We build laser welding cells for small sheet-metal shops, who order from our catalogue and set the cell up themselves.
We need a six-axis laser welding robot arm on its own stand, with welding head and wire feeder, to work beside our laser, chiller and control cabinets.

1. Volume: 300 a year.
2. Works cost: at most €16,000 without the cabinets.
3. Load: 12 kg at the tool flange, its centre of mass up to 100 mm ahead of the flange and 80 mm off its axis. Our other tools need six M4 on Ø38 and a Ø45 H7 recess.
4. Reach: 1.5 m from the turning axis to the wrist, with the nozzle upright over work 700 to 900 mm above the floor.
5. The arm turns through at least 315°, at 150°/s or more.
6. It returns to a taught point within ±0.1 mm.
7. Laser: 3 kW, 1080 nm, through a 10 m, 50 µm fibre with a QBH plug. The fibre must not bend tighter than R 150 where it moves, or R 100 at rest.
8. Beam: a focused spot of at most 0.25 mm, at least 15 mm beyond the nozzle. Hand-fitted sheet has gaps up to 0.5 mm.
9. Filler: 1.2 mm wire from a 15 kg S 300 spool, 103 mm wide with a 50.5 mm bore.
10. Supply: 220 V single-phase, 3.8 kVA; chiller water at 4 bar and argon, in 6 mm hoses.
11. The arm holds its pose when the supply fails.
12. Stand: within 1.2 m square, 650 kg in all, lifted on forks 150 wide and 60 thick. It stands unanchored for setting up; floor bolts are allowed for production.
13. Surroundings: 5 to 40 °C, spatter and grinding dust. Optics that spatter soils are renewed at the robot in five minutes.

We have fabrication, machining, finishing and assembly shops, and regular suppliers of castings, forgings, mouldings, extrusions, gears, electronics and catalogue parts.

## Design

**Reach and load set the arm**

The nozzle is upright when the wrist centre stands 384 mm above the weld. Over 900 mm work that is 1,284 mm above the floor. I put the shoulder 875 mm up and 160 mm ahead of the turning axis. The upper arm is 770 long; the forearm is 830, set 220 above the elbow axis, so elbow to wrist is √(830² + 220²) = 859. At 409 above the shoulder the wrist gets out to √(1,629² − 409²) + 160 = 1,736 mm. At the required 1.5 m the elbow is still well bent, so moving in or out needs no sudden joint speed.

I estimate upper arm 37 kg, elbow 23, feeder 5, forearm 11 and wrist 3, with their drives, and take each at its longest lever.

- Shoulder, stretched level: 9.81 × (37×0.385 + 23×0.87 + 5×1.20 + 11×1.39 + 3×1.65 + 12×1.84) = 810 N m.
- Elbow: 9.81 × (23×0.10 + 5×0.43 + 11×0.62 + 3×0.88 + 12×1.07) = 262 N m.

**Where the bulky things go**

| Choice | Taken | Alternative, at the brief's limits |
|---|---|---|
| Wire spool | on the base | On the elbow beside the feeder, 15 kg at 0.29 m adds 43 N m with the forearm stretched out: 305, over the elbow drive's 284 |
| J1 motor | 96 mm beside the axis | On the axis it fills the bore, and the harness must wrap round the outside |
| Upper arm | one beam, on the right | A fork's second beam must pass outside the J2 motor, which reaches 138 mm left of centre |
| Sheet gaps | small spot swung by a mirror | A fixed 0.5 mm spot has (0.19/0.5)² = 14% of the intensity |

**Torque, axis by axis**

| Axis | Must hold | Motor through its gearing | Drive's rating |
|---|---|---|---|
| J1 | no weight | 9.55 × 103 = 984 N m | 490 (reducer) |
| J2 | 810 | 9.55 × 121 × 0.8 = 924 | 920 |
| J3 | 262 | 3.18 × 105 × 0.85 = 284 | 284 |
| J4 | 26 | 1.27 × 50 × 40/24 = 106 | 51 (reducer) |
| J5 | 26 | 0.64 × 80 = 51 | 29 (reducer) |
| J6 | 9.4 | 0.64 × 50 = 32 | 21 (reducer) |

J5 holds the load at √(200² + 80²) = 215 mm. The 0.8 and 0.85 are assumed efficiencies; the other rows leave losses out. J3 and J5 have about a tenth to spare, so weight beyond the elbow is dear. That settles aluminium there. J2 works at up to 1,500 N m, to spare J1's bearing; J3 is held to 11 rad/s² with full load, for J4's bearing. Higher peaks are for emergency stops.

**Waist to wrist**

J1 has a hollow cycloidal reducer, 32.54:1, with a 23/73 spur pair ahead of it. Just under 3,000 rpm the waist turns at 172°/s. A guide tube of 40 mm bore carries the harness through the middle. J2 and J3 have cycloidal reducers with their motors on the axis.

The upper arm is an iron box with 7 mm walls and two windows in its inner face. At the lower window its section modulus is about 80,000 mm³: 1,500 N m gives 19 MPa in bending. The rest is there for stiffness.

J4 has a hollow strain-wave unit, driven by a belt from a motor beside it, so the wrist cables run through its 24 mm tube. The J5 and J6 motors lie across the forearm and drive by belts under its two covers. J6 goes on through a cross shaft and a mitre pair. J5's motion therefore turns J6, and the controller takes that out.

J1 to J3 have buffered stops past their ranges. J1's is a steel dog that swings over, which leaves 350° of travel. Its buffers take half speed; a harder hit wrecks the dog and spares the castings. Stopping the loaded arm from full speed is missed: buffers, dog and the lug and abutments cast for them must be sized anew for four times the energy, which may take some of the 35° to spare. J4 to J6 have software limits only.

**Beam and wire**

A 40 mm collimating lens and a 150 mm focusing lens image the fibre at 0.05 × 150/40 = 0.19 mm, 20 mm beyond the nozzle. One mirror is fixed and the other swings the spot across the gap. Water cools the fibre's plug, then the head. The cover glass sits in a drawer held by two M3 screws. The feeder above the elbow pushes wire through a liner to a guide behind the nozzle.

**Fibre, hoses and cables**

Fibre, water, gas, mirror cable and wire liner share a 30 mm sleeve. It is clamped to the upper arm, slides through a ring on the forearm and is clamped again at the head. From there the fibre makes a still arch of R 110 into its plug. Slack lies on the skid, at the elbow and under the wrist.

Motor and encoder cables enter at the base. They hang in a loop inside the column, where 0.85 m takes J1's twist. Two outside conduits carry the trunks past J2 and J3.

**A stand that needs no bolts at first**

Stretched and loaded, the arm's moment about the skid's centre is 91 × 0.16 + 82.6 = 97 kg m. The weight resists tipping with 560 × 0.54 = 302 kg m. Five tubes side by side under the plate form the fork channels; the narrow ones are 170 by 80 inside. Four M16 floor studs fit the wide tubes for full speed. Until all four are in and the fitter confirms it with a key switch on the control cabinet, the controller must hold all of the arm to 250 mm/s: 91 × 0.25²/2 = 2.8 J lifts 560 kg by only 0.5 mm. Switch and limit are still to be designed.

**Pieces and processes**

The cost aim rules out dies: one at €60,000 would add €200 to each robot in the first year. It also rules out milling large hollow bodies from solid.

| Pieces | Material | Process | What it asks of the shape |
|---|---|---|---|
| Skid, pedestal | S235 | laser, saw, weld | top faced and drilled after welding |
| Base, waist, upper arm | ductile iron | sand casting, milling | core openings, 3 mm stock on faces |
| Elbow, forearm, covers, wrist | A356 | sand casting, milling | 2 to 3 mm stock on faces |
| J1 gears | 42CrMo4 | turning, hobbing, hardening | room for the hob |
| Wrist shaft, bearing seat | C45 | turning, grinding | seats reached from the ends |
| Pulleys, most head parts, elbow's rear plate, hatch and lid | 6061-T6 | turning, milling, laser | plain bar and plate |
| Feeder tray, wall, hoods | DC01 | laser, folding | R 2 bends, pressed-in nuts |
| Spool spindle and keeper | acetal | turning | the spool's drag brakes it |
| Nozzle | copper | turning | a thread, so that it can be replaced |

Motors, reducers, bearings, belts, seals, optics, wire drive and connectors are bought. J1 and J2 share a motor type, as do J5 and J6.

**Assembly and service**

Skid and pedestal are welded, the pedestal's top is machined, and the two are screwed together. The arm is built from the waist: J1's gearing and base from below, its motor from above, then J2 and the upper arm. The elbow and forearm are built with their drives and bolted on. Covers close after the belts are tensioned, and the arm is bolted to the pedestal. Feeder, head and sleeve come last. Each joint has a pair of holes that a pin lines up at zero, and a hatch gives access to J4's belt.

**Check against the brief**

| Need | Verdict |
|---|---|
| 1 Volume | Processes suit 300 a year, about six a week; the shops' hours for that have to be worked out |
| 2 Cost | Not costed, which must be done against the €16,000 before release; sand castings, plain plate and shared motors serve it |
| 3 Load, flange | Holding torque not shown at J3: 262 of 284 N m leaves 8%, on estimated masses and an assumed efficiency. The parts must be weighed and the sum redone with the sleeve's share; if it fails, J3 needs a stronger motor. Flange met: six M4 on Ø38, Ø45 recess |
| 4 Reach | Met: 1,736 mm at 900 mm height |
| 5 Turning | Drive met: 172°/s. J1's present stop leaves 350°; the stronger one and the fibre's joint limits must leave at least 315°. Whether the sleeve's slack lasts for the whole turn is to be tested |
| 6 Return | To be tested. J1's spur play alone gives 0.10/73/32.54 × 1,790 = 0.075 mm on reversal, at the wrist with the arm stretched |
| 7 Laser, fibre | 3 kW to be tested. R 100 at rest met: R 110, as long as the hoses taped to the fibre hold it off the sleeve's inner wall. R 150 in motion missed: at the ends of the joints' travel sag may bring it to about R 90, and with the elbow folded J6 past about +60° goes under R 100. Programs must avoid such poses. The controller must bar them by joint limits, which have to be measured on the arm and cost travel |
| 8 Beam | Met: 0.19 mm, 20 mm out. Gap welding to be tested |
| 9 Wire | Spool met: the spindle is 50 mm thick and 104 long between its rims. Wire size met: the rolls take 0.8 to 1.6 mm. Feeding missed: the wire needs a conduit from spool to feeder, with slack for J1 to J3. Its length and drag have to be worked out, and feeding tested |
| 10 Supply | Hoses met: 6 mm push-in fittings. The head's water joints need a pressure test at 4 bar. To be tested: the motors add up to 5.8 kW, so they can't all pull fully at once. The controller holds the total draw to 3.8 kVA, which slows some moves |
| 11 Holding | Brakes on all six motors; to be tested. J4 to J6 also rely on their belts |
| 12 Stand | Size, forks and weight met: 1,080 mm square, 548 kg estimated. Unanchored, it stands with the arm still: 97 of 302 kg m. Moving the arm for setting up stays open until the controller has the key switch and the 250 mm/s limit |
| 13 Surroundings | Reducers are sealed and belts covered, but the motors of J1 to J4 stand open; heat, dust and the five-minute change to be tested |

**Not yet in the model**

- Release waits for: J1's stronger stop, the fibre's joint limits, the wire conduit, the key switch with its speed limit, J3's sum with weighed parts, the shops' hours, the costing.

design.py (build123d, millimetres) builds the pieces and their assembly, and ends with product, the parts list, where each made piece names the folder of its shop programs. Its other words: bodies: what moves as one, the first standing still; joins: how the copies of a body hold; joints: a tree, each at 0 in the pose drawn; stops: copies that meet at the end of a range; couples: gears, screws, belts and cables; followers: pushed along until they touch; cables: drawn only; order: each copy with the way it comes from, and how far; show: about six seconds of the product at work; pushed: stays until it is moved on; carries: the load of its use; yearly: how many are made in a year; spec: the ratings, loads, sizes and flows of such a product; drives: what moves each axis; tools: tool points with their payload; unit: two parts of one bought reducer or screw. Part 1 of 5:

FILE: design.py
"""Six-axis laser welding robot on its pedestal and skid, with wire feeder and wobble head."""

import math
from functools import cache
from typing import NamedTuple

from build123d import *


CUT = Mode.SUBTRACT
PITCH = {3: 0.5, 4: 0.7, 5: 0.8, 6: 1.0, 8: 1.25, 10: 1.5, 12: 1.75, 16: 2.0}
CLEAR = {3: 3.4, 4: 4.5, 5: 5.5, 6: 6.6, 8: 9, 10: 11, 12: 13.5, 16: 17.5}
HEAD = {3: 5.5, 4: 7, 5: 8.5, 6: 10, 8: 13, 10: 16, 12: 18, 16: 24}  # ISO 4762
KEY_RISE = {3: 1.2, 5: 2, 6: 2.5}  # DIN 6885, above the shaft
KEYWAY = {3: 1.4, 5: 2.3, 6: 2.8}  # and the depth in the hub
KEY_PLAY = 0.06  # a D10 keyway, which slides onto a motor's h9 key; the hub's screw then locks it


# ---------------------------------------------------------------- Faces, outlines and machined features
# In each link X points forward, Y to the robot's left and Z up. A face is named by the way it looks.

def top(x=0, y=0, z=0):
    return Plane((x, y, z), (1, 0, 0), (0, 0, 1))


def under(x=0, y=0, z=0):
    return Plane((x, y, z), (1, 0, 0), (0, 0, -1))


def left(x=0, y=0, z=0):
    return Plane((x, y, z), (1, 0, 0), (0, 1, 0))


def right(x=0, y=0, z=0):
    return Plane((x, y, z), (1, 0, 0), (0, -1, 0))


def front(x=0, y=0, z=0):
    return Plane((x, y, z), (0, 1, 0), (1, 0, 0))


def rear(x=0, y=0, z=0):
    return Plane((x, y, z), (0, 1, 0), (-1, 0, 0))


def polar(r, angle):
    return r * math.cos(math.radians(angle)), r * math.sin(math.radians(angle))


def ring(circle, count, first=0):
    return [polar(circle / 2, first + 360 * k / count) for k in range(count)]


def corners(u, v):
    return [(u, v), (-u, v), (-u, -v), (u, -v)]


def disc(d, at=(0, 0)):
    return Face(Wire.make_circle(d / 2, top(*at)))


def outline(points, radius=0):
    """A polygon with rounded corners; a point's third number is its own radius."""
    runs = []
    for k, point in enumerate(points):
        a, b, c = (Vector(*points[(k + i) % len(points)][:2]) for i in (-1, 0, 1))
        r = point[2] if len(point) > 2 else radius
        u, v = (a - b).normalized(), (c - b).normalized()
        half = math.radians(u.get_angle(v)) / 2
        leg = r / math.tan(half)
        runs.append((b + u * leg, b + (u + v).normalized() * (r / math.sin(half) - r), b + v * leg) if r else (b,))
    edges = []
    for run, following in zip(runs, runs[1:] + runs[:1]):
        if len(run) == 3:
            edges.append(Edge.make_three_point_arc(*run))
        if (run[-1] - following[0]).length > 1e-6:
            edges.append(Edge.make_line(run[-1], following[0]))
    return Face(Wire(edges))


def oblong(u0, u1, v0, v1, radius=0):
    return outline([(u0, v0), (u1, v0), (u1, v1), (u0, v1)], radius)


def square(side, radius=0):
    return outline(corners(side / 2, side / 2), radius)


def lobe(a, ra, b, rb):
    """Two circles and the tangents between them."""
    a, b = Vector(*a), Vector(*b)
    way = math.degrees(math.atan2((b - a).Y, (b - a).X))
    spread = math.degrees(math.acos((ra - rb) / (b - a).length))
    p = [b + Vector(*polar(rb, way + t)) for t in (-spread, 0, spread)]
    q = [a + Vector(*polar(ra, way + t)) for t in (spread, 180, -spread)]
    return Face(Wire([Edge.make_three_point_arc(*p), Edge.make_line(p[2], q[0]), Edge.make_three_point_arc(*q), Edge.make_line(q[2], p[0])]))


def key_outline(width, length):
    return lobe((0, (width - length) / 2), width / 2, (0, (length - width) / 2), width / 2)


def notch(r, width, depth):
    """In a rim of radius r: a round bottom, and corners rounded as on an HTD pulley."""
    side = [(r + 0.3, width / 2 + 0.7, 0), (r - 0.4, width / 2, 0.2 / math.tan(math.pi / 8)), (r - depth, width / 2, width / 2)]
    return outline(side + [(u, -v, radius) for u, v, radius in side[::-1]])


def oval(u0, u1, v0, v1, fullness):
    """A section between an ellipse (fullness 2) and a rounded rectangle (4)."""
    points = []
    for c, s in ring(2, 24):
        r = (abs(c) ** fullness + abs(s) ** fullness) ** (-1 / fullness)
        points.append(Vector((u0 + u1 + (u1 - u0) * r * c) / 2, (v0 + v1 + (v1 - v0) * r * s) / 2))
    return Face(Wire([Edge.make_spline(points, periodic=True, parameters=list(range(25)))]))


class Holes(NamedTuple):
    """Drilled into a face. Tapped holes stand at their major diameter, and the tap drill goes three pitches deeper."""
    face: Plane
    at: list
    d: float
    depth: float
    pitch: float = 0
    head: tuple = ()  # a counterbore's diameter, and how far it reaches above the face
    reamed: bool = False
    broken: bool = False  # the mouth's edge


class Seat(NamedTuple):
    """Milled away above a floor, inside an outline or a diameter. A fit is an H7 bore with a lead-in chamfer."""
    floor: Plane
    shape: Face | float
    height: float
    fit: bool = False

    @property
    def sketch(self):
        return self.shape if isinstance(self.shape, Face) else disc(self.shape)


def tapped(face, at, size, depth, pitch=None):
    return Holes(face, at, size, depth, pitch or PITCH[size])


def clear(face, at, size, depth, sunk=0):
    return Holes(face, at, CLEAR[size], depth, head=(HEAD[size] + (1 if size < 8 else 2), sunk) if sunk else ())


def reamed(face, at, d, depth):
    return Holes(face, at, d, depth, reamed=True)


def zero_hole(face):
    return reamed(face, [(0, 0)], PIN, 6)


def swung(point, angle, about=(0, 0)):
    """Turned clockwise, and set off from a centre."""
    return tuple(Vector(*about) + Vector(*point).rotate(Axis.Z, -angle))[:2]


class Servo(NamedTuple):
    flange: float
    plate: float  # the flange's thickness
    pilot: float
    spigot: float
    circle: float
    screw: int
    frame: float  # across the body's flats
    body: float
    cap: float
    length: float
    shaft: float
    reach: float
    key: int  # DIN 6885 width
    plug: int  # the power socket's thread, or 0 for one flat socket on the end cap
    wet: bool  # it stands in a reducer's grease: an O-ring in its flange, and a thread in its shaft


class Cycloid(NamedTuple):
    """Heights count from the output face."""
    face: float
    body: float
    flange: float
    flange_from: float
    flange_to: float
    length: float
    bore: float
    case_holes: list
    case_screw: int
    out_holes: list
    out_screw: int
    seal: float  # the bore of the output's O-ring, which lies inside the screws


class Pulley(NamedTuple):
    """HTD 5M."""
    teeth: int
    bore: float
    key: int
    rim: float  # where the teeth begin
    flange_first: bool
    key_play: float = 0

    @property
    def d(self):
        return round(self.teeth * BELT_PITCH / math.pi - 1.14, 2)

    @property
    def flange(self):
        return self.d + 5


# ---------------------------------------------------------------- Sizes: axes and pose
SHOULDER_X, SHOULDER_Z, ARM, OFFSET, FOREARM, FLANGE_X = 160, 410, 770, 220, 830, 100
POSE = {"J1": -11, "J2": -46, "J3": 75.5, "J4": 20, "J5": 28, "J6": -33}
RANGE = {"J1": (-175, 175), "J2": (-60, 175), "J3": (-170, 85), "J4": (-150, 150), "J5": (-130, 105), "J6": (-220, 220)}
# These are the arm's own ranges, and J1, J2 and J3 have buffered stops beyond them.
# In this cell the controller stops J2 at 150, above the skid, and J5 at 70 either way while the head is on.
# With the full payload it speeds J3 up at 11 rad/s2 and gives J2 1500 N m at most, which the bearings of J4 and J1 bear for life; the peaks are for emergency stops.
STOCK = 3  # on the machined faces of castings
LEAD = 0.5  # lead-in chamfers
EDGE = 0.4  # the stand's cut edges are broken before it is painted
PRESS, SMALL_PRESS = 0.02, 0.004  # interference of the large and the small ball bearings' seats, which are ground or bored
FLOAT = 0.5  # end play of a ring that slides in its seat, where another bearing locates the shaft
GASKET_T, GASKET_GAP = 1, 0.8  # as cut, and as squeezed
PIN, PIN_L = 4, 12  # small dowels; each joint also has two reamed holes, which a pin gauge lines up at its zero
PIN_SLOT = 5  # the second dowel of a pair stands in a slot this long, which points at the first

# Skid and pedestal
SKID, SKID_PLATE, TUBE_H, TUBE_WALL, WIDE_TUBE, NARROW_TUBE = 1080, 15, 90, 5, 270, 180
FOOT, FOOT_T, COLUMN, COLUMN_WALL, COLUMN_H, TABLE, TABLE_T = 540, 15, 225, 8, 325, 360, 20
GUSSET_T, GUSSET_FOOT, GUSSET_HEAD = 12, 135, 58
FOOT_VENT, TABLE_VENT, TABLE_STOCK = 40, 180, 2  # the table is faced after welding and left bare, which earths the stand
ANCHOR_HOLES = Holes(left(0, TUBE_H / 2), [(0, -60), (0, 60 - SKID)], 18, TUBE_WALL)  # for M16 floor studs, whose nuts are reached from the tube's ends
SKID_H = TUBE_H + SKID_PLATE
STAND_H = SKID_H + FOOT_T + COLUMN_H + TABLE_T
FOOT_BOLTS = corners(222, 222) + corners(222, 135) + corners(135, 222)
BASE_BOLTS = corners(150, 150)
DOWEL, DOWEL_L, DOWELS = 10, 30, [(30, 166), (-30, -166)]  # between base and table; the second is a diamond pin
DIAMOND_SHANK = 8
TABLE_DOWELS = [reamed(top(z=TABLE_T), [(y, -x)], d, TABLE_T) for (x, y), d in zip(DOWELS, (DOWEL, DIAMOND_SHANK))]
SKID_THREADS = tapped(top(z=SKID_PLATE), FOOT_BOLTS, 12, SKID_PLATE)
FOOT_HOLES = clear(top(z=FOOT_T), FOOT_BOLTS, 12, FOOT_T)
TABLE_THREADS = tapped(top(z=TABLE_T), BASE_BOLTS, 16, TABLE_T)

# Bought drives, to catalogue sizes
SERVO_130 = Servo(130, 12, 110, 5, 145, 8, 122, 152, 76, 186, 22, 55, 6, 23, True)
SERVO_80 = Servo(80, 8, 70, 3, 90, 6, 78, 150, 70, 185, 19, 35, 6, 17, True)
SERVO_60 = Servo(60, 6, 50, 3, 70, 4, 59, 120, 54, 146, 14, 30, 5, 17, False)
SERVO_60_SHORT = SERVO_60._replace(body=82, length=100, plug=0)
SIGNAL_PLUG, FLAT_SOCKET, FLAT_SOCKET_H, FLAT_PLUG_H = 12, (8, 12), 4, 6
FLAT_SOCKET_THREAD = tapped(under(z=-SERVO_60_SHORT.length - FLAT_SOCKET_H), [(0, 0)], 3, 5.5)
J1_UNIT = Cycloid(145, 176, 222, 26, 48, 68, 62, ring(204, 8, 22.5), 10, ring(110, 9), 10, 80)
J2_UNIT = Cycloid(144, 160, 189, 12, 32, 70, 42, ring(175, 12, 15), 8, ring(108, 9), 12, 80)
J3_UNIT = Cycloid(118, 133, 159, 10, 28, 62, 36, ring(145, 12, 15), 6, ring(86, 6), 10, 62)
OUT_THREAD, CORD, GROOVE = 23, 2, 1.5  # tapped depth in the outputs; O-ring cord and groove depth
GROOVE_W, CASE_GROOVE, CASE_PILOT = 2.8, 5, 14  # past a case's flange: its O-ring's groove, and the end of its pilot
RATIO = {"J1": 32.54, "J2": 121, "J3": 105, "J4": 50, "J5": 80, "J6": 50}
BELT_PITCH, BELT_W, BELT_T, PULLEY_W, PULLEY_FLANGE, PULLEY_EDGE, TOOTH_GAP, TOOTH_DEPTH = 5, 9, 1.7, 11, 1.5, 0.3, 3.2, 2.2
MOTOR_PULLEY = Pulley(24, 14, 5, 1.5, True, KEY_PLAY)
WRIST_PULLEY = Pulley(24, 10, 3, 4.5, False)
ROLL_PULLEY = Pulley(40, 38, 3, 0, False)
KEY_L = 10  # under these and the mitre gears; a set screw bears on each key
MOTOR_PLATE_L, MOTOR_PLATE_W, MOTOR_PLATE_T, SLOT_TRAVEL = 62, 84, 4, 8
MOTOR_PLATE_SCREWS = [(18, 37.5), (-18, 37.5), (0, -37.5)]
MOTOR_PLATE_THREADS = tapped(top(z=MOTOR_PLATE_T), ring(SERVO_60.circle, 4, 45), 4, MOTOR_PLATE_T)
GLAND, GLAND_PITCH, CONDUIT = 36, 1.5, 34  # M36 x 1.5 conduit fittings
BEND_RISE, BEND_R = 34, 24  # of the angled one
SLEEVE, HOLDER_RING, RELIEF_RING = 30, front(z=45), Plane((-28, -26, 35), z_dir=(-1, -5, -41))  # the process sleeve, and the rings of its holders

# Base
DRUM, DRUM_H, DRUM_WALL, DECK_Z, DECK_T = 336, 145, 9, 45, 11
FOOT_ROWS = [(-STOCK, 95, 70, 212, 29), (14, 95, 70, 212, 29), (31, 95, 70, 207, 28), (48, 92, 70, 183, 27), (66, 90, 70, 160, 25), (84, 88, 70, 140, 22)]  # z; along the diagonal: root, its radius, toe, its radius
BOLT_SEAT_Z, SIDE_PAD_Y, BLOCK_X, BLOCK_SCREWS = 26, 177, 53, (13, 29)
BOX_X, BOX_Y, BOX_H, BOX_WALL, BOX_RIM = -258, 145, 126, 8, 17
J1_Z, J1_BOSS_Z = 58, 42  # the unit's output face, and the boss under it
# The J1 stop: a lug of the waist throws a steel dog over, until one of its buffers lies on an abutment, 2 degrees past the range.
# The buffers take half speed. A harder hit wrecks them and the dog, and spares the castings
DOG_R, DOG_Z, DOG_W, DOG_T, DOG_HEEL, DOG_L, DOG_LEAN = 133, 22, 30, 25, 14, 99, 12
J1_BUFFER, J1_BUFFER_Z, J1_LUG = (30, 25, 8), 58, 24  # diameter, height and stud; its place on the dog; the lug's thickness
DOG = right(0, -DOG_R, DOG_Z)
DOG_GAP, DOG_PIN, DOG_PIN_L, DOG_THREAD, DOG_THREAD_L = DOG_W + 0.5, 12, 50, 10, 16  # on an ISO 7379 shoulder screw
DOG_SLOT = Seat(under(0, -DOG_R, DECK_Z + DECK_T + 1), oblong(-40, 40, -DOG_GAP / 2, DOG_GAP / 2, 11), DECK_Z + DECK_T + 1)
DOG_HOLES = [reamed(top(z=DOG_W / 2), [(0, 0)], DOG_PIN, DOG_W), tapped(front(DOG_T / 2), [(J1_BUFFER_Z, 0)], J1_BUFFER[2], DOG_T)]
DOG_CHEEK = DOG.offset(-DOG_GAP / 2)
DOG_PIVOT = [Holes(DOG_CHEEK.offset(DOG_PIN_L - 0.5), [(0, 0)], DOG_PIN, DOG_PIN_L - DOG_GAP, head=(20, 10), reamed=True), tapped(DOG_CHEEK, [(0, 0)], DOG_THREAD, 22)]
TUBE_D, TUBE_BORE, TUBE_FLANGE, TUBE_FLANGE_T, TUBE_L = 46, 40, 90, 5, 148
TUBE_SCREWS = ring(62, 3)
GREASE_WAY = polar(35, -150)  # J1's grease comes in under the reducer and leaves above its gears
J1_INLET = tapped(under(z=J1_BOSS_Z), [GREASE_WAY], 5, J1_Z - J1_BOSS_Z)
J1_ZERO = reamed(Plane(Rot(0, 0, -11) * front(DRUM / 2, 0, 137).location), [(0, 0)], 8, 22)  # through the drum into a lug of the waist
BASE_EARTH = tapped(rear(-180, -20, 92), [(0, 0)], 6, 10)
PANEL_T = 4
PANEL_SCREWS = corners(BOX_Y - 8, BOX_H / 2 - 8) + corners(46, BOX_H / 2 - 8)
PANEL = rear(BOX_X, 0, BOX_H / 2)
BASE_FIXTURE = Holes(top(z=DECK_Z + DECK_T), ring(250, 4, 45), 9, DECK_T)  # drains
BASE_BELOW = [Seat(under(), oblong(BOX_X - 15, 195, -195, 195, 12), STOCK), Seat(under(z=J1_BOSS_Z), 142, STOCK), Seat(under(z=J1_BOSS_Z + GROOVE), TUBE_D + 2 * GROOVE_W, GROOVE),
              clear(under(z=J1_BOSS_Z), J1_UNIT.out_holes, 10, J1_Z - J1_BOSS_Z + STOCK), tapped(under(z=J1_BOSS_Z), TUBE_SCREWS, 5, 10), clear(under(), BASE_BOLTS, 16, BOLT_SEAT_Z + STOCK)]
BASE_ABOVE = [Seat(top(z=J1_Z + 3), 172, STOCK), Seat(top(z=J1_Z), J1_UNIT.face, 3, True), Seat(top(z=J1_BOSS_Z - 1), TUBE_D, J1_Z - J1_BOSS_Z + 1, True),
              *[Seat(top(x, y, BOLT_SEAT_Z), 30, STOCK) for x, y in BASE_BOLTS]]
BASE_DOWELS = reamed(under(), [(x, -y) for x, y in DOWELS], DOWEL, 14)
SADDLE_X, SADDLE_H, SADDLE_SEAT, POWER_Z, SIGNAL_Z = -122, 40, 32, 17, 29  # grips the harness under the deck
LOOP_Z = -300  # from there it hangs in the column, so that 0.85 m of it takes J1's twist
POWER_LANES, SIGNAL_LANES = {-12: 8, -1: 12, 10: 8}, {-10: 5, 0: 9, 10: 5}  # each cable's y and diameter
SADDLE_THREADS = tapped(under(SADDLE_X, 0, DECK_Z), [(0, 26), (0, -26)], 5, DECK_T)
BASE_BEHIND = [Seat(PANEL, oblong(-BOX_Y - 12, BOX_Y + 12, -BOX_H / 2 - 12, BOX_H / 2 + 12, 11), STOCK), tapped(PANEL, PANEL_SCREWS, 5, 10)]
BLOCK_HOLES = tapped(left(0, SIDE_PAD_Y), [(x, -z) for x in (BLOCK_X, -BLOCK_X) for z in BLOCK_SCREWS], 6, 11)
SPOOL_HOLES = tapped(right(0, -SIDE_PAD_Y), [(x, BLOCK_SCREWS[1]) for x in (BLOCK_X, -BLOCK_X)], 6, 11)
BLOCK_W, BLOCK_H, BLOCK_T = 22, 34, 8

# Connector panel (its u runs to the robot's left, its v down) and battery board
POWER_AT, POWER_CUTOUT, POWER_SCREWS = (-59, 8), (112, 35), corners(65, 16)  # Han 24 B
SIGNAL_AT, SIGNAL_CUTOUT, SIGNAL_SCREWS = (52, 8), 35, corners(15.9, 15.9)  # MIL-DTL-5015 shell 22
EARTH_AT, EARTH_WASHER, EARTH_LUG = (14, 38), (6.4, 11, 0.7), (6.4, 11, 1)
PANEL_NIPPLE = tapped(top(66, 38, PANEL_T), [(0, 0)], 10, PANEL_T, 1)
BOARD_AT, BOARD_L, BOARD_W, BOARD_T, BOARD_RISE = (101, 0), 88, 50, 1.6, 8
BOARD_SCREWS = corners(BOARD_L / 2 - 4, BOARD_W / 2 - 4)
INLET_ROW, OUTLET_ROW, OUTLET_PITCH, CELL_ROW = 18, 5, 26, -14  # the board's sockets and cell
CELL_PEGS = [(-23.25, 6 - CELL_ROW), (23.25, -6 - CELL_ROW)]  # Keystone 2460 holder
PANEL_THREADS = [tapped(top(*POWER_AT, PANEL_T), POWER_SCREWS, 4, PANEL_T), tapped(top(*SIGNAL_AT, PANEL_T), SIGNAL_SCREWS, 3, PANEL_T),
                 tapped(top(*EARTH_AT, PANEL_T), [(0, 0)], 6, PANEL_T), tapped(top(*BOARD_AT, PANEL_T), [(v, u) for u, v in BOARD_SCREWS], 3, PANEL_T), PANEL_NIPPLE]

# Spool bracket and spindle
SPOOL_T, SPOOL_BEND, SPOOL_W, SPOOL_OUT, SPOOL_TAB, SPOOL_SHELF, SPOOL_DROP, SPINDLE_Z = 4, 4, 128, 80, 42, 5, -102, -52
SPINDLE_D, SPINDLE_L, SPINDLE_RIM, SPINDLE_COLLAR = 50, 108, 64, 4  # for an EN ISO 544 S 300 spool, 103 wide with a 50.5 bore; its drag on the spindle brakes it
SPOOL_THREAD, SPOOL_PITCH, SPOOL_THREAD_L = 24, 2, 48  # of the hand screw that keeps the spool on
SPINDLE_THREADS = tapped(under(), ring(36, 3, 90), 6, 14)

# Waist. Rows: z, then back to front, right to left, and fullness
WAIST_ROWS = [(148, -168, 168, -168, 168, 2), (180, -167, 181, -167, 165, 2), (212, -163, 199, -161, 152, 2.1), (244, -154, 217, -148, 134, 2.25),
              (276, -133, 232, -133, 116, 2.5), (308, -100, 244, -119, 96, 2.9), (342, -58, 253, -110, 72, 3.7), (376, -20, 258, -106, 52, 5), (410, 8, 259, -104, 41, 6.5)]
WAIST_WALL, FLOOR_Z, FLOOR_T = 9, 168, 10
SOLE_T, LUG_ROOT = 16, 6  # the floor outside the gear case, which carries the arm's tilt, and the blend of the stop's lug under it
SOLE_Z = FLOOR_Z + FLOOR_T - SOLE_T
SCOOP = [(-220, 254, 0), (-50, 262, 90), (20, 320, 120), (56, 375, 60), (63, 430, 0), (-220, 430, 0)]  # opens the tub, seen from the right
SCOOP_SLOPE, SCOOP_LIP = front(SCOOP[2][0], 0, SCOOP[2][1]).rotated((0, 33, 0)), [(85, 0), (85, 100), (20, 100), (20, 70)]  # its left rim widens as it runs into the barrel
BARREL_Y, BARREL_END, BARREL_D, BARREL_END_D = -113, 46, 212, 202
MOUTH_R, MOUTH_TIP, MOUTH_TIP_R, MOUTH_WALL, MOUTH_PORT = 92, (124, 272), 34, 6, (-8, 292)
J2_Y, J2_MOTOR_Y, BULKHEAD = -136, -48, 17  # the unit's output face and the motor's flange
MODULE, WHEEL_TEETH, PINION_TEETH, BACKLASH = 2, 73, 23, 0.05  # off each gear's teeth, which stay as hobbed and hardened
J1_MOTOR_ANGLE, J1_MOTOR_Z = 252, 194
J1_MOTOR = polar(MODULE * (WHEEL_TEETH + PINION_TEETH) / 2, J1_MOTOR_ANGLE)
J1_RING_Z, J1_RING, WHEEL_ROOM = J1_Z + J1_UNIT.flange_to, 230, 164
WHEEL_Z, WHEEL_W, WHEEL_PILOT, WHEEL_FLANGE, WHEEL_SCREWS = 138, 16, 60, 102, ring(90, 6)  # the screws' heads pass the bearing, which is pressed on first
WHEEL_BEARING, WHEEL_BEARING_Z = (60, 78, 10), 157  # 6812
TUBE_SEAL, TUBE_SEAL_Z = (TUBE_D, 60, 7), 174  # its lip points down, at the grease
PINION_Z, PINION_W, PINION_L, PINION_HUB, PINION_SCREW_Z = 136, 20, 46, 38, 36
EYE_AT, PAD_AT, LUG_AT, OUTLET_AT = (-72, 95, 296), (-30, 172, 215), (30, -212, 191), (-186, -36, 218)
PAD, LUG, OUTLET_W, OUTLET_H = 50, 50, 66, 72
LUG_SCREWS, LUG_PLATE_T, CLAMP_RISE = [(-13, 0), (13, 0)], 5, 52
SHOULDER = (SHOULDER_X, SHOULDER_Z)
J2_BUMPER, J2_BUMPER_AT, J2_STOPS = (40, 20, 10), (82, -174, 130), (-78, 178)  # on both edges of the upper arm; they meet one block of the waist
ARM_FLAT = right(84, -137, FLOOR_Z + FLOOR_T + 2)  # clears the upper arm while its bumper gives
NAME_FLAT = Plane(Rot(0, 0, 125) * front(152, 0, 213).location)
WAIST_FIXTURE = Holes(top(z=FLOOR_Z + FLOOR_T), [(-120, 45), (-126, -22), (-108, -70)], 9, SOLE_T)  # drains
WAIST_BELOW = [Seat(under(z=J1_RING_Z), J1_RING + 8, STOCK), Seat(under(z=J1_Z + J1_UNIT.length + 2), J1_UNIT.body, 22, True),
               Seat(under(z=WHEEL_BEARING_Z + WHEEL_BEARING[2] + FLOAT), WHEEL_BEARING[1], WHEEL_BEARING[2] + FLOAT, True), tapped(under(z=J1_RING_Z), J1_UNIT.case_holes, 10, 21)]
WAIST_ABOVE = [Seat(top(*J1_MOTOR, J1_MOTOR_Z), square(SERVO_130.flange, 25), STOCK), Seat(top(*J1_MOTOR, J1_MOTOR_Z - 6), SERVO_130.pilot, 6, True),
               Seat(top(*J1_MOTOR, PINION_Z - 3), 56, J1_MOTOR_Z - PINION_Z - 3), Seat(top(z=TUBE_SEAL_Z), TUBE_SEAL[1], J1_MOTOR_Z + STOCK - TUBE_SEAL_Z, True),
               tapped(top(*J1_MOTOR, J1_MOTOR_Z), ring(SERVO_130.circle, 4, 45), 8, 15)]
J2_CASE = right(SHOULDER_X, J2_Y + J2_UNIT.flange_to, SHOULDER_Z)
J2_MOTOR = left(SHOULDER_X, J2_MOTOR_Y, SHOULDER_Z)
WAIST_RIGHT = [Seat(right(SHOULDER_X, BARREL_Y, SHOULDER_Z), BARREL_D + 6, 32), Seat(J2_CASE, J2_UNIT.flange + 2, 9),
               Seat(right(SHOULDER_X, J2_MOTOR_Y - BULKHEAD, SHOULDER_Z), J2_UNIT.body, J2_MOTOR_Y - BULKHEAD - J2_Y - J2_UNIT.flange_to, True), tapped(J2_CASE, J2_UNIT.case_holes, 8, 18)]
WAIST_LEFT = [Seat(J2_MOTOR, square(132, 18), STOCK), Seat(J2_MOTOR.offset(-BULKHEAD - 1), SERVO_130.pilot, BULKHEAD + 1, True), tapped(J2_MOTOR, ring(SERVO_130.circle, 4, 45), 8, 10.2)]
J2_NIPPLE = top(SHOULDER_X, -72, SHOULDER_Z + 107)
J1_VENT = top(-60, 30, FLOOR_Z + FLOOR_T)  # grease outlet
HARNESS_THREAD, HARNESS_POST = tapped(top(z=TUBE_SEAL_Z + TUBE_SEAL[2]), [(0, 41)], 5, 9), 18
WAIST_JIG = [tapped(top(*EYE_AT), [(0, 0)], 12, 24), tapped(left(*PAD_AT), corners(15, 15), 8, 14)._replace(broken=True), tapped(right(*LUG_AT), LUG_SCREWS, 6, 14),
             tapped(right(*OUTLET_AT), [(0, 0)], GLAND, 12, GLAND_PITCH), tapped(J2_NIPPLE, [(0, 0)], 6, 28), HARNESS_THREAD,
             tapped(J1_VENT, [(0, 0)], 8, FLOOR_T), J1_ZERO, zero_hole(rear(SHOULDER_X - BARREL_D / 2, -104, SHOULDER_Z))]

# Upper arm. Rows: z, half width, outer and inner face
ARM_ROWS = [(40, 90, -168, -126), (130, 78, -189, -137), (220, 68, -205, -144), (330, 62, -212, -147), (440, 60, -212, -147), (550, 62, -212, -146), (660, 70, -208, -142), (760, 80, -199, -137)]
ARM_WALL, ARM_EDGE = 7, 14
LOW_HUB, LOW_HUB_Y, LOW_WEB, LOW_POCKET = 208, (-115, -172), 18, 140
HIGH_HUB, HIGH_HUB_Y, HIGH_WEB, HIGH_POCKET = 178, (-133, -203), 16, 116
WEB_SKIN = 2  # spot-faced away under the screws' heads
J3_Y = -152  # the unit's output face
WINDOWS = [[(-36, 246), (36, 246), (0, 184)], [(-32, 634), (32, 634), (0, 562)]]
POCKETS, POCKET_FLOOR = [[(side * 16, 142), (side * 66, 142), (side * 42, 204)] for side in (1, -1)], right(0, -131).rotated((4.5, 0, 0))
BUMPER_THREADS = [tapped(face(side * J2_BUMPER_AT[0], *J2_BUMPER_AT[1:]), [(0, 0)], J2_BUMPER[2], 16) for face, side in ((rear, -1), (front, 1))]
ARM_EARTH = tapped(left(0, -192, 606), [(0, 0)], 6, 10)  # behind the upper window
CLAMP_THREAD = tapped(rear(-66, -194, 400).rotated((0, 0, 25)), [(0, 0)], 8, 12)  # for the process sleeve
J3_ZERO_AT = polar(93, 104)
ARM_ZERO = [zero_hole(rear(-LOW_HUB / 2, -124)), reamed(right(0, -166, ARM), [J3_ZERO_AT], PIN, 26)]
ARM_GLANDS = [right(0, -213, z) for z in (222, 648)]
ARM_FIXTURE = [tapped(left(0, J2_Y - 5), [(0, 0)], 8, LOW_WEB + WEB_SKIN - 5), tapped(left(0, J3_Y - 5, ARM), [(0, 0)], 8, HIGH_WEB + WEB_SKIN - 5)]  # grease outlets
ARM_INSIDE = [Seat(left(0, J2_Y + 3), J2_UNIT.flange + 3, 19), Seat(left(0, J2_Y), J2_UNIT.face, 3, True),
              Seat(left(0, J3_Y + 3, ARM), J3_UNIT.flange + 3, 17), Seat(left(0, J3_Y, ARM), J3_UNIT.face, 3, True)]
ARM_OUTSIDE = [clear(right(0, J2_Y - LOW_WEB), J2_UNIT.out_holes, 12, LOW_WEB, STOCK), clear(right(0, J3_Y - HIGH_WEB, ARM), J3_UNIT.out_holes, 10, HIGH_WEB, STOCK)]
ARM_PORTS = [tapped(face, [(0, 0)], GLAND, 20, GLAND_PITCH) for face in ARM_GLANDS]

# Elbow. Rows: x, right to left, bottom to top, edge radius
ELBOW_D, ELBOW_Y, ELBOW_END, ELBOW_MOUTH, J3_MOTOR_Y, J3_BULKHEAD = 180, -131, 8, 160, -74, 15
NECK_ROWS = [(5, -124, 0, -85, 70, 22), (65, -122, 6, -70, 84, 22), (125, -112, 18, -34, 108, 22), (180, -90, 36, 24, 134, 22), (225, -66, 48, 88, 176, 22), (262, -48, 46, 150, 205, 22)]
NECK_WALL, REAR_PAD = 9, (-92, -30, -112, -16, 108)
NECK_PORT, NECK_PORT_W, NECK_PORT_L = top(112, -46, 70), 56, 68  # the neck is a closed box, with the core's opening in its top
ROLL_DRUM, ROLL_BACK, ROLL_FRONT, BULGE, BULGE_FRONT, J4_MOTOR = 160, 186, 278, 104, 262, (91.5, -55)
BELT_ROOM, BULGE_ROOM, ROLL_WALL_X, J4_X = 68, 40, 224, 236
J4_BODY, J4_RING, J4_LENGTH, J4_SHAFT, J4_BORE, J4_TAIL = 90, 112, 47, 38, 29, 46  # size 25 hollow strain-wave unit
J4_FIXED_HOLES, J4_OUT_HOLES, J4_SEAL = ring(76, 8, 22.5), ring(98, 8, 22.5), (J4_RING, 128, 8)
REAR_PLATE_T, J4_BELT_X = 8, 191.5
J4_TUBE, J4_TUBE_BORE, J4_TUBE_FLANGE, J4_TUBE_L, J4_TUBE_SCREWS = 28, 24, 48, 112, ring(38, 3, 90)
J4_MOTOR_TURN, J4_CENTRES = math.degrees(math.atan2(-J4_MOTOR[1], J4_MOTOR[0])), math.hypot(*J4_MOTOR)
REAR_SCREWS = [polar(ROLL_DRUM / 2 - 6, J4_MOTOR_TURN + a) for a in (75, 145, 215, 285)] + [polar(J4_CENTRES + BULGE / 2 - 6.5, J4_MOTOR_TURN)]
FEEDER_Z, FEEDER_SCREWS = 303, [(232 + u, v) for u, v in corners(30, 50)]
JUNCTION_X, JUNCTION_Y, JUNCTION_Z, JUNCTION_RIM, LID_T, LID_GLAND = (66, 258), (-196, -140), (150, 232), 12, 4, -42
LID = right(sum(JUNCTION_X) / 2, JUNCTION_Y[0], sum(JUNCTION_Z) / 2)
LID_L, LID_W = JUNCTION_X[1] - JUNCTION_X[0], JUNCTION_Z[1] - JUNCTION_Z[0]
SPLITTER_D, JUNCTION_WALL = 48, 7
LID_SCREWS = corners(LID_L / 2 - 22, LID_W / 2 - 6)
J3_STOP, J3_BUMPER = right(82, -156, 90), (16.4, 40, 25)  # a bush on an M16 screw meets the upper arm's flat edges, 3 degrees past either end of the range
ELBOW_EARTH = tapped(right(225, JUNCTION_Y[1] - JUNCTION_WALL, sum(JUNCTION_Z) / 2), [(0, 0)], 6, 10)
SPARE_THREADS = [tapped(top(0, -160, JUNCTION_Z[1] + 6), [(92, 0), (132, 0)], 5, 6), tapped(front(276), [(70, 180)], 6, 12)]  # on bosses, for the user's gear
BULGE_RIBS = (75, 45, 15, -45, -75)
ELBOW_ZERO = [zero_hole(right(J3_ZERO_AT[0], REAR_PAD[2], J3_ZERO_AT[1])), zero_hole(left(271, ROLL_DRUM / 2 + 2, OFFSET))]
REAR_DOWELS = [polar(ROLL_DRUM / 2 - 6, J4_MOTOR_TURN + a) for a in (110, 250)]
HATCH_U, HATCH_L, HATCH_W, HATCH_T = -58, 36, 72, 2  # a window between the pulleys, to guide the belt and feel its tension
HATCH_SCREWS = [(HATCH_U, side * (HATCH_W / 2 + 6)) for side in (1, -1)]
J3_CASE, J3_MOTOR, J4_REAR = right(0, J3_Y + J3_UNIT.flange_to), left(0, J3_MOTOR_Y), rear(ROLL_BACK, 0, OFFSET)
ELBOW_RIGHT = [Seat(right(0, ELBOW_Y), ELBOW_D + 6, STOCK), Seat(J3_CASE, J3_UNIT.flange + 2, 7), Seat(right(0, J3_MOTOR_Y - J3_BULKHEAD), J3_UNIT.body, J3_MOTOR_Y - J3_BULKHEAD - J3_Y - J3_UNIT.flange_to, True),
               Seat(LID, oblong(-LID_L / 2 - 4, LID_L / 2 + 4, -LID_W / 2 - 4, LID_W / 2 + 4, 11), STOCK),
               tapped(J3_CASE, J3_UNIT.case_holes, 6, 15), tapped(LID, LID_SCREWS, 4, 10)]
ELBOW_LEFT = [Seat(J3_MOTOR, 112, STOCK), Seat(J3_MOTOR.offset(-J3_BULKHEAD - 1), SERVO_80.pilot, J3_BULKHEAD + 1, True), tapped(J3_MOTOR, ring(SERVO_80.circle, 4, 45), 6, 9.5)]
ELBOW_AHEAD = [Seat(front(ROLL_FRONT, 0, OFFSET), ROLL_DRUM + 6, STOCK), Seat(front(ROLL_FRONT - J4_SEAL[2], 0, OFFSET), J4_SEAL[1], J4_SEAL[2], True),
               Seat(front(J4_X + 3, 0, OFFSET), J4_RING + 4, 31), Seat(front(J4_X, 0, OFFSET), J4_BODY, 3, True)]
ELBOW_BEHIND = [Seat(J4_REAR, lobe((0, 0), ROLL_DRUM / 2 + 2, (J4_MOTOR[0], -J4_MOTOR[1]), BULGE / 2 + 2), 14), tapped(J4_REAR, REAR_SCREWS, 5, 11), reamed(J4_REAR, REAR_DOWELS, PIN, 7),
                clear(rear(ROLL_WALL_X, 0, OFFSET), J4_FIXED_HOLES, 5, J4_X - ROLL_WALL_X, STOCK)]
ELBOW_ABOVE = [Seat(top(232, 0, FEEDER_Z), oblong(-54, 50, -66, 66, 11), STOCK), tapped(top(z=FEEDER_Z), FEEDER_SCREWS, 6, 15),
               Holes(top(z=FEEDER_Z), [(J4_BELT_X + PULLEY_W / 2, 0)], 8, 18)]  # a key reaches the roll pulley's screw through it
J3_NIPPLE = under(0, -96, -ELBOW_D / 2 - 2)
ELBOW_JIG = [tapped(J3_STOP, [(0, 0)], 16, 28), tapped(J3_NIPPLE, [(0, 0)], 6, 27), ELBOW_EARTH, *SPARE_THREADS, *ELBOW_ZERO]

# Forearm. Root: radius and x; rows: x, half width, half height, edge radius
ROOT_X, ROOT_FLANGE = J4_X + J4_LENGTH, 12
ROOT_OUTSIDE = [(65, ROOT_X - 3 - STOCK), (65, 304), (61, 316), (52, 352), (43, 385), (40, 402), (39, 430), (39, 500)]
ROOT_INSIDE = [(34, ROOT_X - 10), (34, 380), (32, 402), (32, 510)]
FORK_ROWS = [(462, 28, 28, 24), (485, 39, 38, 28), (508, 51, 47, 21), (532, 57, 52, 10), (556, 58, 53, 5)]
FORK_ROOM = [(490, 24, 24, 20), (512, 43, 39, 16), (534, 48, 44, 8), (557, 48, 45, 8)]
FORK_Y, FORK_R, FORK_GAP, FORK_BOSS_Y, CROTCH = 56, 53, 43, 32, 722
FORK_BOSS = [(41, FORK_BOSS_Y), (50, 39), (50, FORK_GAP + 2)]  # radius and y: it flares into the cheek, with 9.5 of metal round the J5 unit's pocket
BAY_X, BAY_Z, BAY_ROOM, LEDGE_Y, J5_MOTOR_X, J6_MOTOR_X = (562, 708), 33, 46, 44, 600, 670
WAVE_OUT, WAVE_BODY, WAVE_FLANGE, WAVE_BACK, WAVE_SHAFT, WAVE_SCREW = 46, 58, 79, 56, 10, 5  # size 17 strain-wave unit
WAVE_FLANGE_Z, WAVE_LENGTH, WAVE_CASE_HOLES, WAVE_OUT_HOLES = (16, 24), 27.5, ring(71, 6, 30), ring(27, 6)
J5_Y, BELT_Y, SHAFT_END = LEDGE_Y - WAVE_FLANGE_Z[0], 60.5, 74
WRIST_BEARING, SHAFT_BEARING = (55, 72, 9), (10, 19, 5)  # 6811 and 6800
FOREARM_ZERO = [zero_hole(left(296, 68)), zero_hole(top(FOREARM, 49, FORK_R + 2))]
RING_THREAD = tapped(right(530, -FORK_Y), [(0, 0)], 8, 14)  # for the process sleeve
COVER_X, COVER_H, COVER_WALL, COVER_LIP = 540, 24, 4, 5
COVER_SCREWS = [(x, s * 47) for x in (566, 660, 755) for s in (1, -1)] + [(FOREARM + u, v) for u, v in (polar(47, 52), polar(47, -52))]
ROOT_SCREWS = clear(front(ROOT_X + ROOT_FLANGE), J4_OUT_HOLES, 5, ROOT_FLANGE)
FORK_FACE = oblong(500, FOREARM + 66, -66, 66, 11)
PLATE_POCKET = oblong(-37, 37, -43, 43, 6)
FOREARM_LEFT = [Seat(left(0, FORK_Y), FORK_FACE, STOCK), Seat(left(J5_MOTOR_X, LEDGE_Y), PLATE_POCKET, FORK_Y - LEDGE_Y),
                Seat(left(FOREARM, LEDGE_Y), WAVE_FLANGE + 2, FORK_Y - LEDGE_Y), Seat(left(FOREARM, FORK_BOSS_Y - 1), WAVE_BODY, LEDGE_Y - FORK_BOSS_Y + 1, True),
                tapped(left(0, FORK_Y), COVER_SCREWS, 4, 8), tapped(left(J5_MOTOR_X, LEDGE_Y), MOTOR_PLATE_SCREWS, 4, LEDGE_Y - FORK_BOSS_Y), tapped(left(FOREARM, LEDGE_Y), WAVE_CASE_HOLES, 4, LEDGE_Y - FORK_BOSS_Y)]
FOREARM_RIGHT = [Seat(right(0, -FORK_Y), FORK_FACE, STOCK), Seat(right(J6_MOTOR_X, -LEDGE_Y), PLATE_POCKET, FORK_Y - LEDGE_Y),
                 Seat(right(FOREARM, -LEDGE_Y), WRIST_BEARING[1] - PRESS, FORK_Y - LEDGE_Y, True),
                 tapped(right(0, -FORK_Y), COVER_SCREWS, 4, 8), tapped(right(J6_MOTOR_X, -LEDGE_Y), MOTOR_PLATE_SCREWS, 4, LEDGE_Y - FORK_BOSS_Y)]
FOREARM_ROOT = [Seat(rear(ROOT_X - 3), 136, STOCK), Seat(rear(ROOT_X), J4_RING, 3, True), clear(rear(ROOT_X), J4_OUT_HOLES, 5, ROOT_FLANGE)]
COVER_HOLES = clear(top(z=COVER_LIP), COVER_SCREWS, 4, COVER_LIP, COVER_H)
COVER_FACE = Seat(under(), oblong(COVER_X - 14, FOREARM + 66, -66, 66, 11), 2)

# Wrist
WRIST_R, WRIST_Y, NOSE, NOSE_X, J6_X, NOSE_CAP_L, NOSE_CAP_TIP = 40, 30, 84, (43, 56), 80, 30, 68
WRIST_BORE, WRIST_FLOOR, TRUNNION_L, TRUNNION_SCREWS = 37, 22, 26, ring(46, 4, 45)  # the flanges are set with sealant
MITRE_MODULE, MITRE_TEETH, MITRE_BACK, MITRE_HUB, MITRE_SCREW_Z, SHAFT_TIP = 1.5, 20, 28, 22, 23.5, 12
MITRE_SHIM, MITRE_KEY_Z, SHAFT_COLLAR, SHAFT_SEAL = (10, 16, 0.5), 21.5, 12.8, (10, 16, 4)  # the shims are picked to set the mesh
MITRE_THREAD = tapped(front(MITRE_HUB / 2, 0, MITRE_SCREW_Z), [(0, 0)], 4, 7)
WRIST_RIGHT = [Seat(right(0, -WRIST_Y), 2 * WRIST_R + 4, STOCK), Seat(right(0, WRIST_FLOOR), WRIST_BORE, WRIST_Y + WRIST_FLOOR, True),
               tapped(right(0, -WRIST_Y), TRUNNION_SCREWS, 4, 11)]
WRIST_LEFT = [Seat(left(0, WRIST_Y), 2 * WRIST_R + 4, STOCK), Seat(left(0, J5_Y), WAVE_OUT, WRIST_Y - J5_Y, True), clear(left(0, J5_Y), WAVE_OUT_HOLES, WAVE_SCREW, J5_Y - WRIST_FLOOR)]
WRIST_AHEAD = [Seat(front(NOSE_X[1]), NOSE + 6, STOCK), Seat(front(NOSE_X[1] - 4), WAVE_BACK, 4, True), Seat(front(8), 35, NOSE_X[1] - 12), tapped(front(NOSE_X[1]), WAVE_CASE_HOLES, 4, 9.5)]
WRIST_NIPPLE, WRIST_ZERO = top(22, 0, WRIST_R + 4), zero_hole(top(0, 16, WRIST_R + 2))
WRIST_VENT = under(22, 0, -WRIST_R)  # grease outlet
WRIST_JIG = [tapped(WRIST_NIPPLE, [(0, 0)], 6, 28), tapped(WRIST_VENT, [(0, 0)], 8, 24), WRIST_ZERO]
TOOL_PILOT, TOOL_BORE, TOOL_RECESS, TOOL_SCREWS = 55, 45, 4, ring(38, 6, 90)
TOOL_L = FLANGE_X - J6_X
TOOL_FIXING = clear(top(z=8), WAVE_OUT_HOLES, WAVE_SCREW, 8, TOOL_L - 8)
TOOL_THREADS = tapped(top(z=TOOL_L - TOOL_RECESS), TOOL_SCREWS, 4, 10)
TOOL_PIN_R, TOOL_ZERO = 25.5, zero_hole(front(TOOL_PILOT / 2, 0, 4))
TOOL_SLOT = Seat(top(0, -TOOL_PIN_R, TOOL_L - 3.5), key_outline(PIN, 12), 3.5)  # clocks the tool by its dowel

# Laser head, about the flange's centre, with Z up the beam
HEAD_TILT, ADAPTER_D, ADAPTER_L, BRACKET_T, MOUNT_BEVEL = 35, 64, 18, 18, 8
BEAM_X, FIBRE_Y, NOZZLE_Y, MIRROR_Z = 45, -77, -59, -52
BODY_X, BODY_TOP, BODY_END, BODY_SIDE = (24, 66), -30, -150, -40
BODY_OUTLINE = [(BODY_SIDE, BODY_TOP), (-97, BODY_TOP), (-97, -118), (-78, BODY_END), (BODY_SIDE, BODY_END)]
MOUNT_OUTLINE, MOUNT_Z = [(26, BODY_SIDE), (84, BODY_SIDE), (84, -BRACKET_T / 2 - MOUNT_BEVEL), (84 - MOUNT_BEVEL, -BRACKET_T / 2), (26, -BRACKET_T / 2)], (-45, -144)

MOUNT_SCREWS, KNOB_AT = [(58, -78), (58, -102)], (58, -127)
BRACKET_WINDOW = [(12, -52), (47, -42), (45, -112)]
BEAM_BORE, GALVO_BORE, HOLDER_D, WATER_Z, WATER_BORE = 12, 16, 14, -94, 20
GALVO_D, GALVO_L, CAP_SCREWS, CAP_D, CAP_T = 40, 30, ring(29, 3, 30), 38, 7
COLLIMATOR_D, COLLIMATOR_L, COLLIMATOR_FLANGE, COLLIMATOR_SCREWS, COLLIMATOR_THREAD, FIBRE_PLUG_L = 26, 24, 40, ring(33.5, 4, 45), 11, 98
FIBRE_R, ARCH_TURN, LOOP_DROP = 110, -12, 105  # the fibre's still loop ahead of the head; its arch stands as high as this radius needs
ARCH_STEP, SLEEVE_END, HOSES_END, BOOT_TIP = 30, 30, 120, 150  # degrees round the arch, which ends in the plug at 180
BOOT_ROWS = [(16, 175), (13, 162), (11, BOOT_TIP)]  # diameter, and the angle that it reaches
OPTIC_THREAD, OPTIC_PITCH, LENS_D, LENS_CLEAR, LENS_T, WINDOW_D, WINDOW_T = 20, 1, 20, 16, 3, 18, 2
COLLIMATING, FOCUSING, SILICA_INDEX = 40, 150, 1.45  # focal lengths: a 6.4 mm beam, and a 0.19 mm spot from the 50 um fibre
OPTIC_CORD, OPTIC_GAP = 1.5, 1.2  # an O-ring presses each glass into its seat
LENS_SEAT = LENS_T + OPTIC_GAP
FIBRE_TIP = 15  # above the QBH socket's shoulder
PLUG_NIPPLES, PLUG_NIPPLE_D, PLUG_NIPPLE_L = [rear(z=z) for z in (40, 28)], 8, 20  # the QBH plug's water inlet and outlet
STACK, CELL_H, BLOCK_HEIGHT, STACK_SCREWS, DRAWER_W, DRAWER_T, DRAWER_LIP = 38, 26, 34, corners(14.5, 14.5), 22, 6, 18
DRAWER_SCREWS = [(-6, -12), (6, -12)]
NOZZLE_TUBE_D, NOZZLE_TUBE_L, NOZZLE_L, NOZZLE_THREAD = 24, 36, 36, 14
GUIDE_T, GUIDE_ANGLE, GUIDE_SEAT, GUIDE_SCREWS = 12, 38, (50, 62), [(0, 23), (0, 30)]
GUIDE_X, GUIDE_TRAVEL, GUIDE_GAP = 1 - STACK / 2, 3, GUIDE_T + 0.15  # the arm slides in a groove to set the wire's height; the wobble mirror's offset sets the beam across
GALVO_BODY, HOLDER_SCREWS, WATER_PORTS, MIRROR_SOCKET_AT, MIRROR_SOCKET = 20, [(0, -10.5), (0, 10.5)], [(0, -5.5), (0, 5.5)], (72, -27), 16
BRACKET_SCREWS, ADAPTER_SCREWS = [(-11, 0), (11, 0)], [p for p in ring(38, 6) if abs(p[1]) > 1]
BRACKET_DOWELS, MOUNT_DOWELS, MOUNT_DOWEL = [(-18.5, 0), (18.5, 0)], [(58, -66), (58, -115)], (5, 45)
HOLDER_DOWEL_AT, HOLDER_DOWEL = (10.5, 0), (3, 10)  # clocks the fold mirror
GALVO_LEAD_Z, GALVO_PLUG = -70, 6
ADAPTER_RIM, FLUTES, FLUTE_L = 10, 20, 13

# Wire feeder, about the middle of its floor
FEEDER_X, FEEDER_L, FEEDER_W, FEEDER_H, FEEDER_PLATE_T = 199, 184, 140, 130, 5
CHASSIS_T, HOOD_T, FEEDER_BEND, UPSTAND, RIDGE_Y, RIDGE_W, WALL_Y, WALL_L = 2, 1.5, 2, 22, -17, 20, 10, 172
WIRE_Y, WIRE_Z, FEED_ROLL, BUSH_THREAD = 47, 54, 30, 12
CHASSIS_SCREWS, RIDGE_SCREWS, HOOD_SCREWS = [(-70, 25), (70, 25)], [(-78, 0), (78, 0)], [(-60, 14), (60, 14)]
DRIVE_AT, DRIVE_SCREWS, DRIVE_MOTOR = (0, WIRE_Z - FEED_ROLL / 2), [(-36, 0), (36, 0), (-36, 56), (36, 56)], 50
FEEDER_SOCKET = (-35, 70)
LINER, COLLET_L, COLLET_THREAD = 5, 16, tapped(top(z=11), [(0, 0)], 6, 8)  # a collet in a bush's nose grips the wire's liner
CLINCH_HOLE = 5.4  # for M4 self-clinching nuts


# ---------------------------------------------------------------- Features, added to the part being built
def pad(face, sketch, length, mode=Mode.ADD):
    extrude(face * sketch, length, dir=face.z_dir, mode=mode)


def rod(face, d, length, mode=Mode.ADD):
    pad(face, disc(d), length, mode)


def block(x0, x1, y0, y1, z0, z1, radius=0, mode=Mode.ADD):
    pad(top(z=z0), oblong(x0, x1, y0, y1, radius), z1 - z0, mode)


def turned(profile, face=Plane.XY, mode=Mode.ADD):
    """Revolves (radius, height) points about the face's normal."""
    revolve(Plane(face.origin, face.x_dir, -face.y_dir) * outline(profile), Axis(face.origin, face.z_dir), mode=mode)


def steps(outside, inside=((0, None),), lead=LEAD):
    """A turned profile from (diameter, height) points; the ends get their lead-in chamfers."""
    z0, z1 = outside[0][1], outside[-1][1]
    out = [(d / 2, z) for d, z in outside]
    out = [(out[0][0] - lead, z0), (out[0][0], z0 + lead), *out[1:-1], (out[-1][0], z1 - lead), (out[-1][0] - lead, z1)] if lead else out
    if not inside[0][0] and inside[0][1] is None:
        return out + [(0, z1), (0, z0)]
    bore = [(d / 2, z) for d, z in inside]
    first = [(bore[0][0] + lead, z0), (bore[0][0], z0 + lead)] if lead and bore[0][0] else bore[:1]
    last = [(bore[-1][0], z1 - lead), (bore[-1][0] + lead, z1)] if lead and bore[-1][0] else bore[-1:]
    return out + (first + bore[1:-1] + last)[::-1]


def blend(radius, above=-math.inf):
    """Fillets the seam that the last feature made."""
    fillet([edge for edge in edges(Select.NEW) if edge.bounding_box().max.Z > above], radius)


def break_edges(bore=False):
    """Chamfers the rims of the lowest and the highest face."""
    ends = faces().filter_by(Plane.XY).sort_by(Axis.Z)
    chamfer([edge for end in (ends[0], ends[-1]) for edge in (end if bore else end.outer_wire()).edges()], EDGE)


def groove(d, z, width):
    turned([(d / 2, z), (d / 2 + 10, z), (d / 2 + 10, z + width), (d / 2, z + width)], mode=CUT)


def bosses(holes, d, depth):
    for at in holes.at:
        pad(holes.face, disc(d, at), -depth)


def shaft_key(shaft, width, length, z):
    pad(front(shaft / 2 + KEY_RISE[width], 0, z), key_outline(width - 0.04, length), -width)


def keyway(bore, width, length, play=0):
    block(0, bore / 2 + KEYWAY[width], -(width + play) / 2, (width + play) / 2, 0, length, mode=CUT)


def notches(floor, shape, height, count):
    extrude([floor * (Rot(0, 0, 360 * k / count) * shape) for k in range(count)], height, dir=floor.z_dir, mode=CUT)


def cored(*seats):
    """The cast hollow of each seat, which leaves stock on its wall and floor."""
    for seat in seats:
        rod(seat.floor.offset(STOCK), seat.shape - 2 * STOCK, seat.height + STOCK, CUT)


def machine(*features):
    cutters = []
    for f in features:
        if isinstance(f, Seat) and f.fit:
            wall = [(0, 0), (f.shape / 2, 0), (f.shape / 2, f.height - LEAD), (f.shape / 2 + LEAD, f.height), (0, f.height)]
            cutters.append(f.floor.location * Solid.revolve(Plane.XZ * outline(wall), 360, Axis.Z))
            continue
        if isinstance(f, Seat):
            cutters.append(Solid.extrude(f.floor * f.sketch, f.floor.z_dir * f.height))
            continue
        wall = [(f.head[0] / 2, f.head[1]), (f.head[0] / 2, 0), (f.d / 2, 0)] if f.head else [(f.d / 2, 1)]
        if f.broken:
            wall = [(f.d / 2 + EDGE, 1), (f.d / 2 + EDGE, 0), (f.d / 2, -EDGE)]
        wall += [(f.d / 2, -f.depth)]
        if f.pitch:
            wall += [((f.d - f.pitch) / 2, -f.depth), ((f.d - f.pitch) / 2, -f.depth - 3 * f.pitch)]
        drill = Solid.revolve(Plane.XZ * outline([(0, wall[0][1]), *wall, (0, wall[-1][1])]), 360, Axis.Z)
        cutters += [f.face.location * Pos(*at) * drill for at in f.at]
    add(cutters, mode=CUT)


def bent(path, t, radius):
    """The section of a sheet that is folded at right angles along its middle line."""
    sides = []
    for side in (1, -1):
        row = []
        for k, point in enumerate(path):
            ways = [(Vector(*b) - Vector(*a)).normalized() for a, b in zip(path, path[1:])][max(k - 1, 0):k + 1]
            at = Vector(*point) + sum((Vector(-w.Y, w.X) for w in ways), Vector()) * (side * t / 2)
            row.append((at.X, at.Y, 0 if len(ways) == 1 else radius if ways[0].cross(ways[1]).Z * side > 0 else radius + t))
        sides += row[::side]
    return outline(sides)


def involute(module, teeth, backlash):
    """A 20 degree spur gear's outline, with a tooth on +X."""
    pitch, root, tip = module * teeth / 2, module * (teeth / 2 - 1.25), module * (teeth / 2 + 1)
    base = pitch * math.cos(math.radians(20))

    def half(r):
        rolled = [math.tan(a) - a for a in (math.acos(base / pitch), math.acos(min(base / r, 1)))]
        return math.degrees((math.pi * module / 2 - backlash) / (2 * pitch) + rolled[0] - rolled[1])

    low = max(base, root + 0.3 * module)
    radii = [low + (tip - low) * k / 3 for k in range(4)]
    edges = []
    for k in range(teeth):
        a, step = 360 * k / teeth, 360 / teeth
        rising = [Vector(*polar(r, a - half(r))) for r in radii]
        falling = [Vector(*polar(r, a + half(r))) for r in radii[::-1]]
        heel = math.degrees(0.2 * module / root)
        gap = [falling[-1], *(Vector(*polar(root, t)) for t in (a + half(low) + heel, a + step - half(low) - heel)), Vector(*polar(low, a + step - half(low)))]
        edges += [Edge.make_spline(rising), Edge.make_line(rising[-1], falling[0]), Edge.make_spline(falling), *(Edge.make_line(p, q) for p, q in zip(gap, gap[1:]))]
    return Face(Wire(edges))


# ---------------------------------------------------------------- Skid and pedestal
def tube_section(width, height, wall):
    return outline(corners(width / 2, height / 2), 2 * wall) - outline(corners(width / 2 - wall, height / 2 - wall), wall)


def skid_tube(width):
    with BuildPart() as part:
        pad(top(), tube_section(width, TUBE_H, TUBE_WALL), SKID)
        break_edges(bore=True)
    return part.part


@cache
def make_wide_tube():
    with BuildPart() as part:
        add(skid_tube(WIDE_TUBE))
        machine(ANCHOR_HOLES)
    return part.part


@cache
def make_narrow_tube():
    return skid_tube(NARROW_TUBE)


def make_column():
    with BuildPart() as part:
        pad(top(), tube_section(COLUMN, COLUMN, COLUMN_WALL), COLUMN_H)
    return part.part


SKID_OUTLINE, FOOT_OUTLINE = square(SKID, 5), square(FOOT, 5)


def make_skid_plate():
    with BuildPart() as part:
        pad(top(), SKID_OUTLINE, SKID_PLATE)
        break_edges()
        machine(SKID_THREADS)
    return part.part


def make_foot_plate():
    with BuildPart() as part:
        pad(top(), FOOT_OUTLINE, FOOT_T)
        break_edges()
        rod(top(), FOOT_VENT, FOOT_T, CUT)
        machine(FOOT_HOLES)
    return part.part


GUSSET_EDGE = [(GUSSET_FOOT, 0), (GUSSET_FOOT, 12), (GUSSET_HEAD, COLUMN_H)]  # the side that is not welded
GUSSET_OUTLINE = outline([(10, 0), *GUSSET_EDGE, (10, COLUMN_H), (0, COLUMN_H - 10), (0, 10)])


@cache
def make_gusset():
    with BuildPart() as part:
        pad(top(), GUSSET_OUTLINE, GUSSET_T)
        chamfer([edge for edge in edges().filter_by(Axis.Z, reverse=True) if edge.bounding_box().min.X > GUSSET_HEAD - 1], EDGE)
    return part.part


TABLE_OUTLINE = square(TABLE, 8) - disc(TABLE_VENT)


def make_table():
    with BuildPart() as part:
        pad(top(), TABLE_OUTLINE, TABLE_T)
        break_edges()
        machine(TABLE_THREADS, *TABLE_DOWELS)
    return part.part
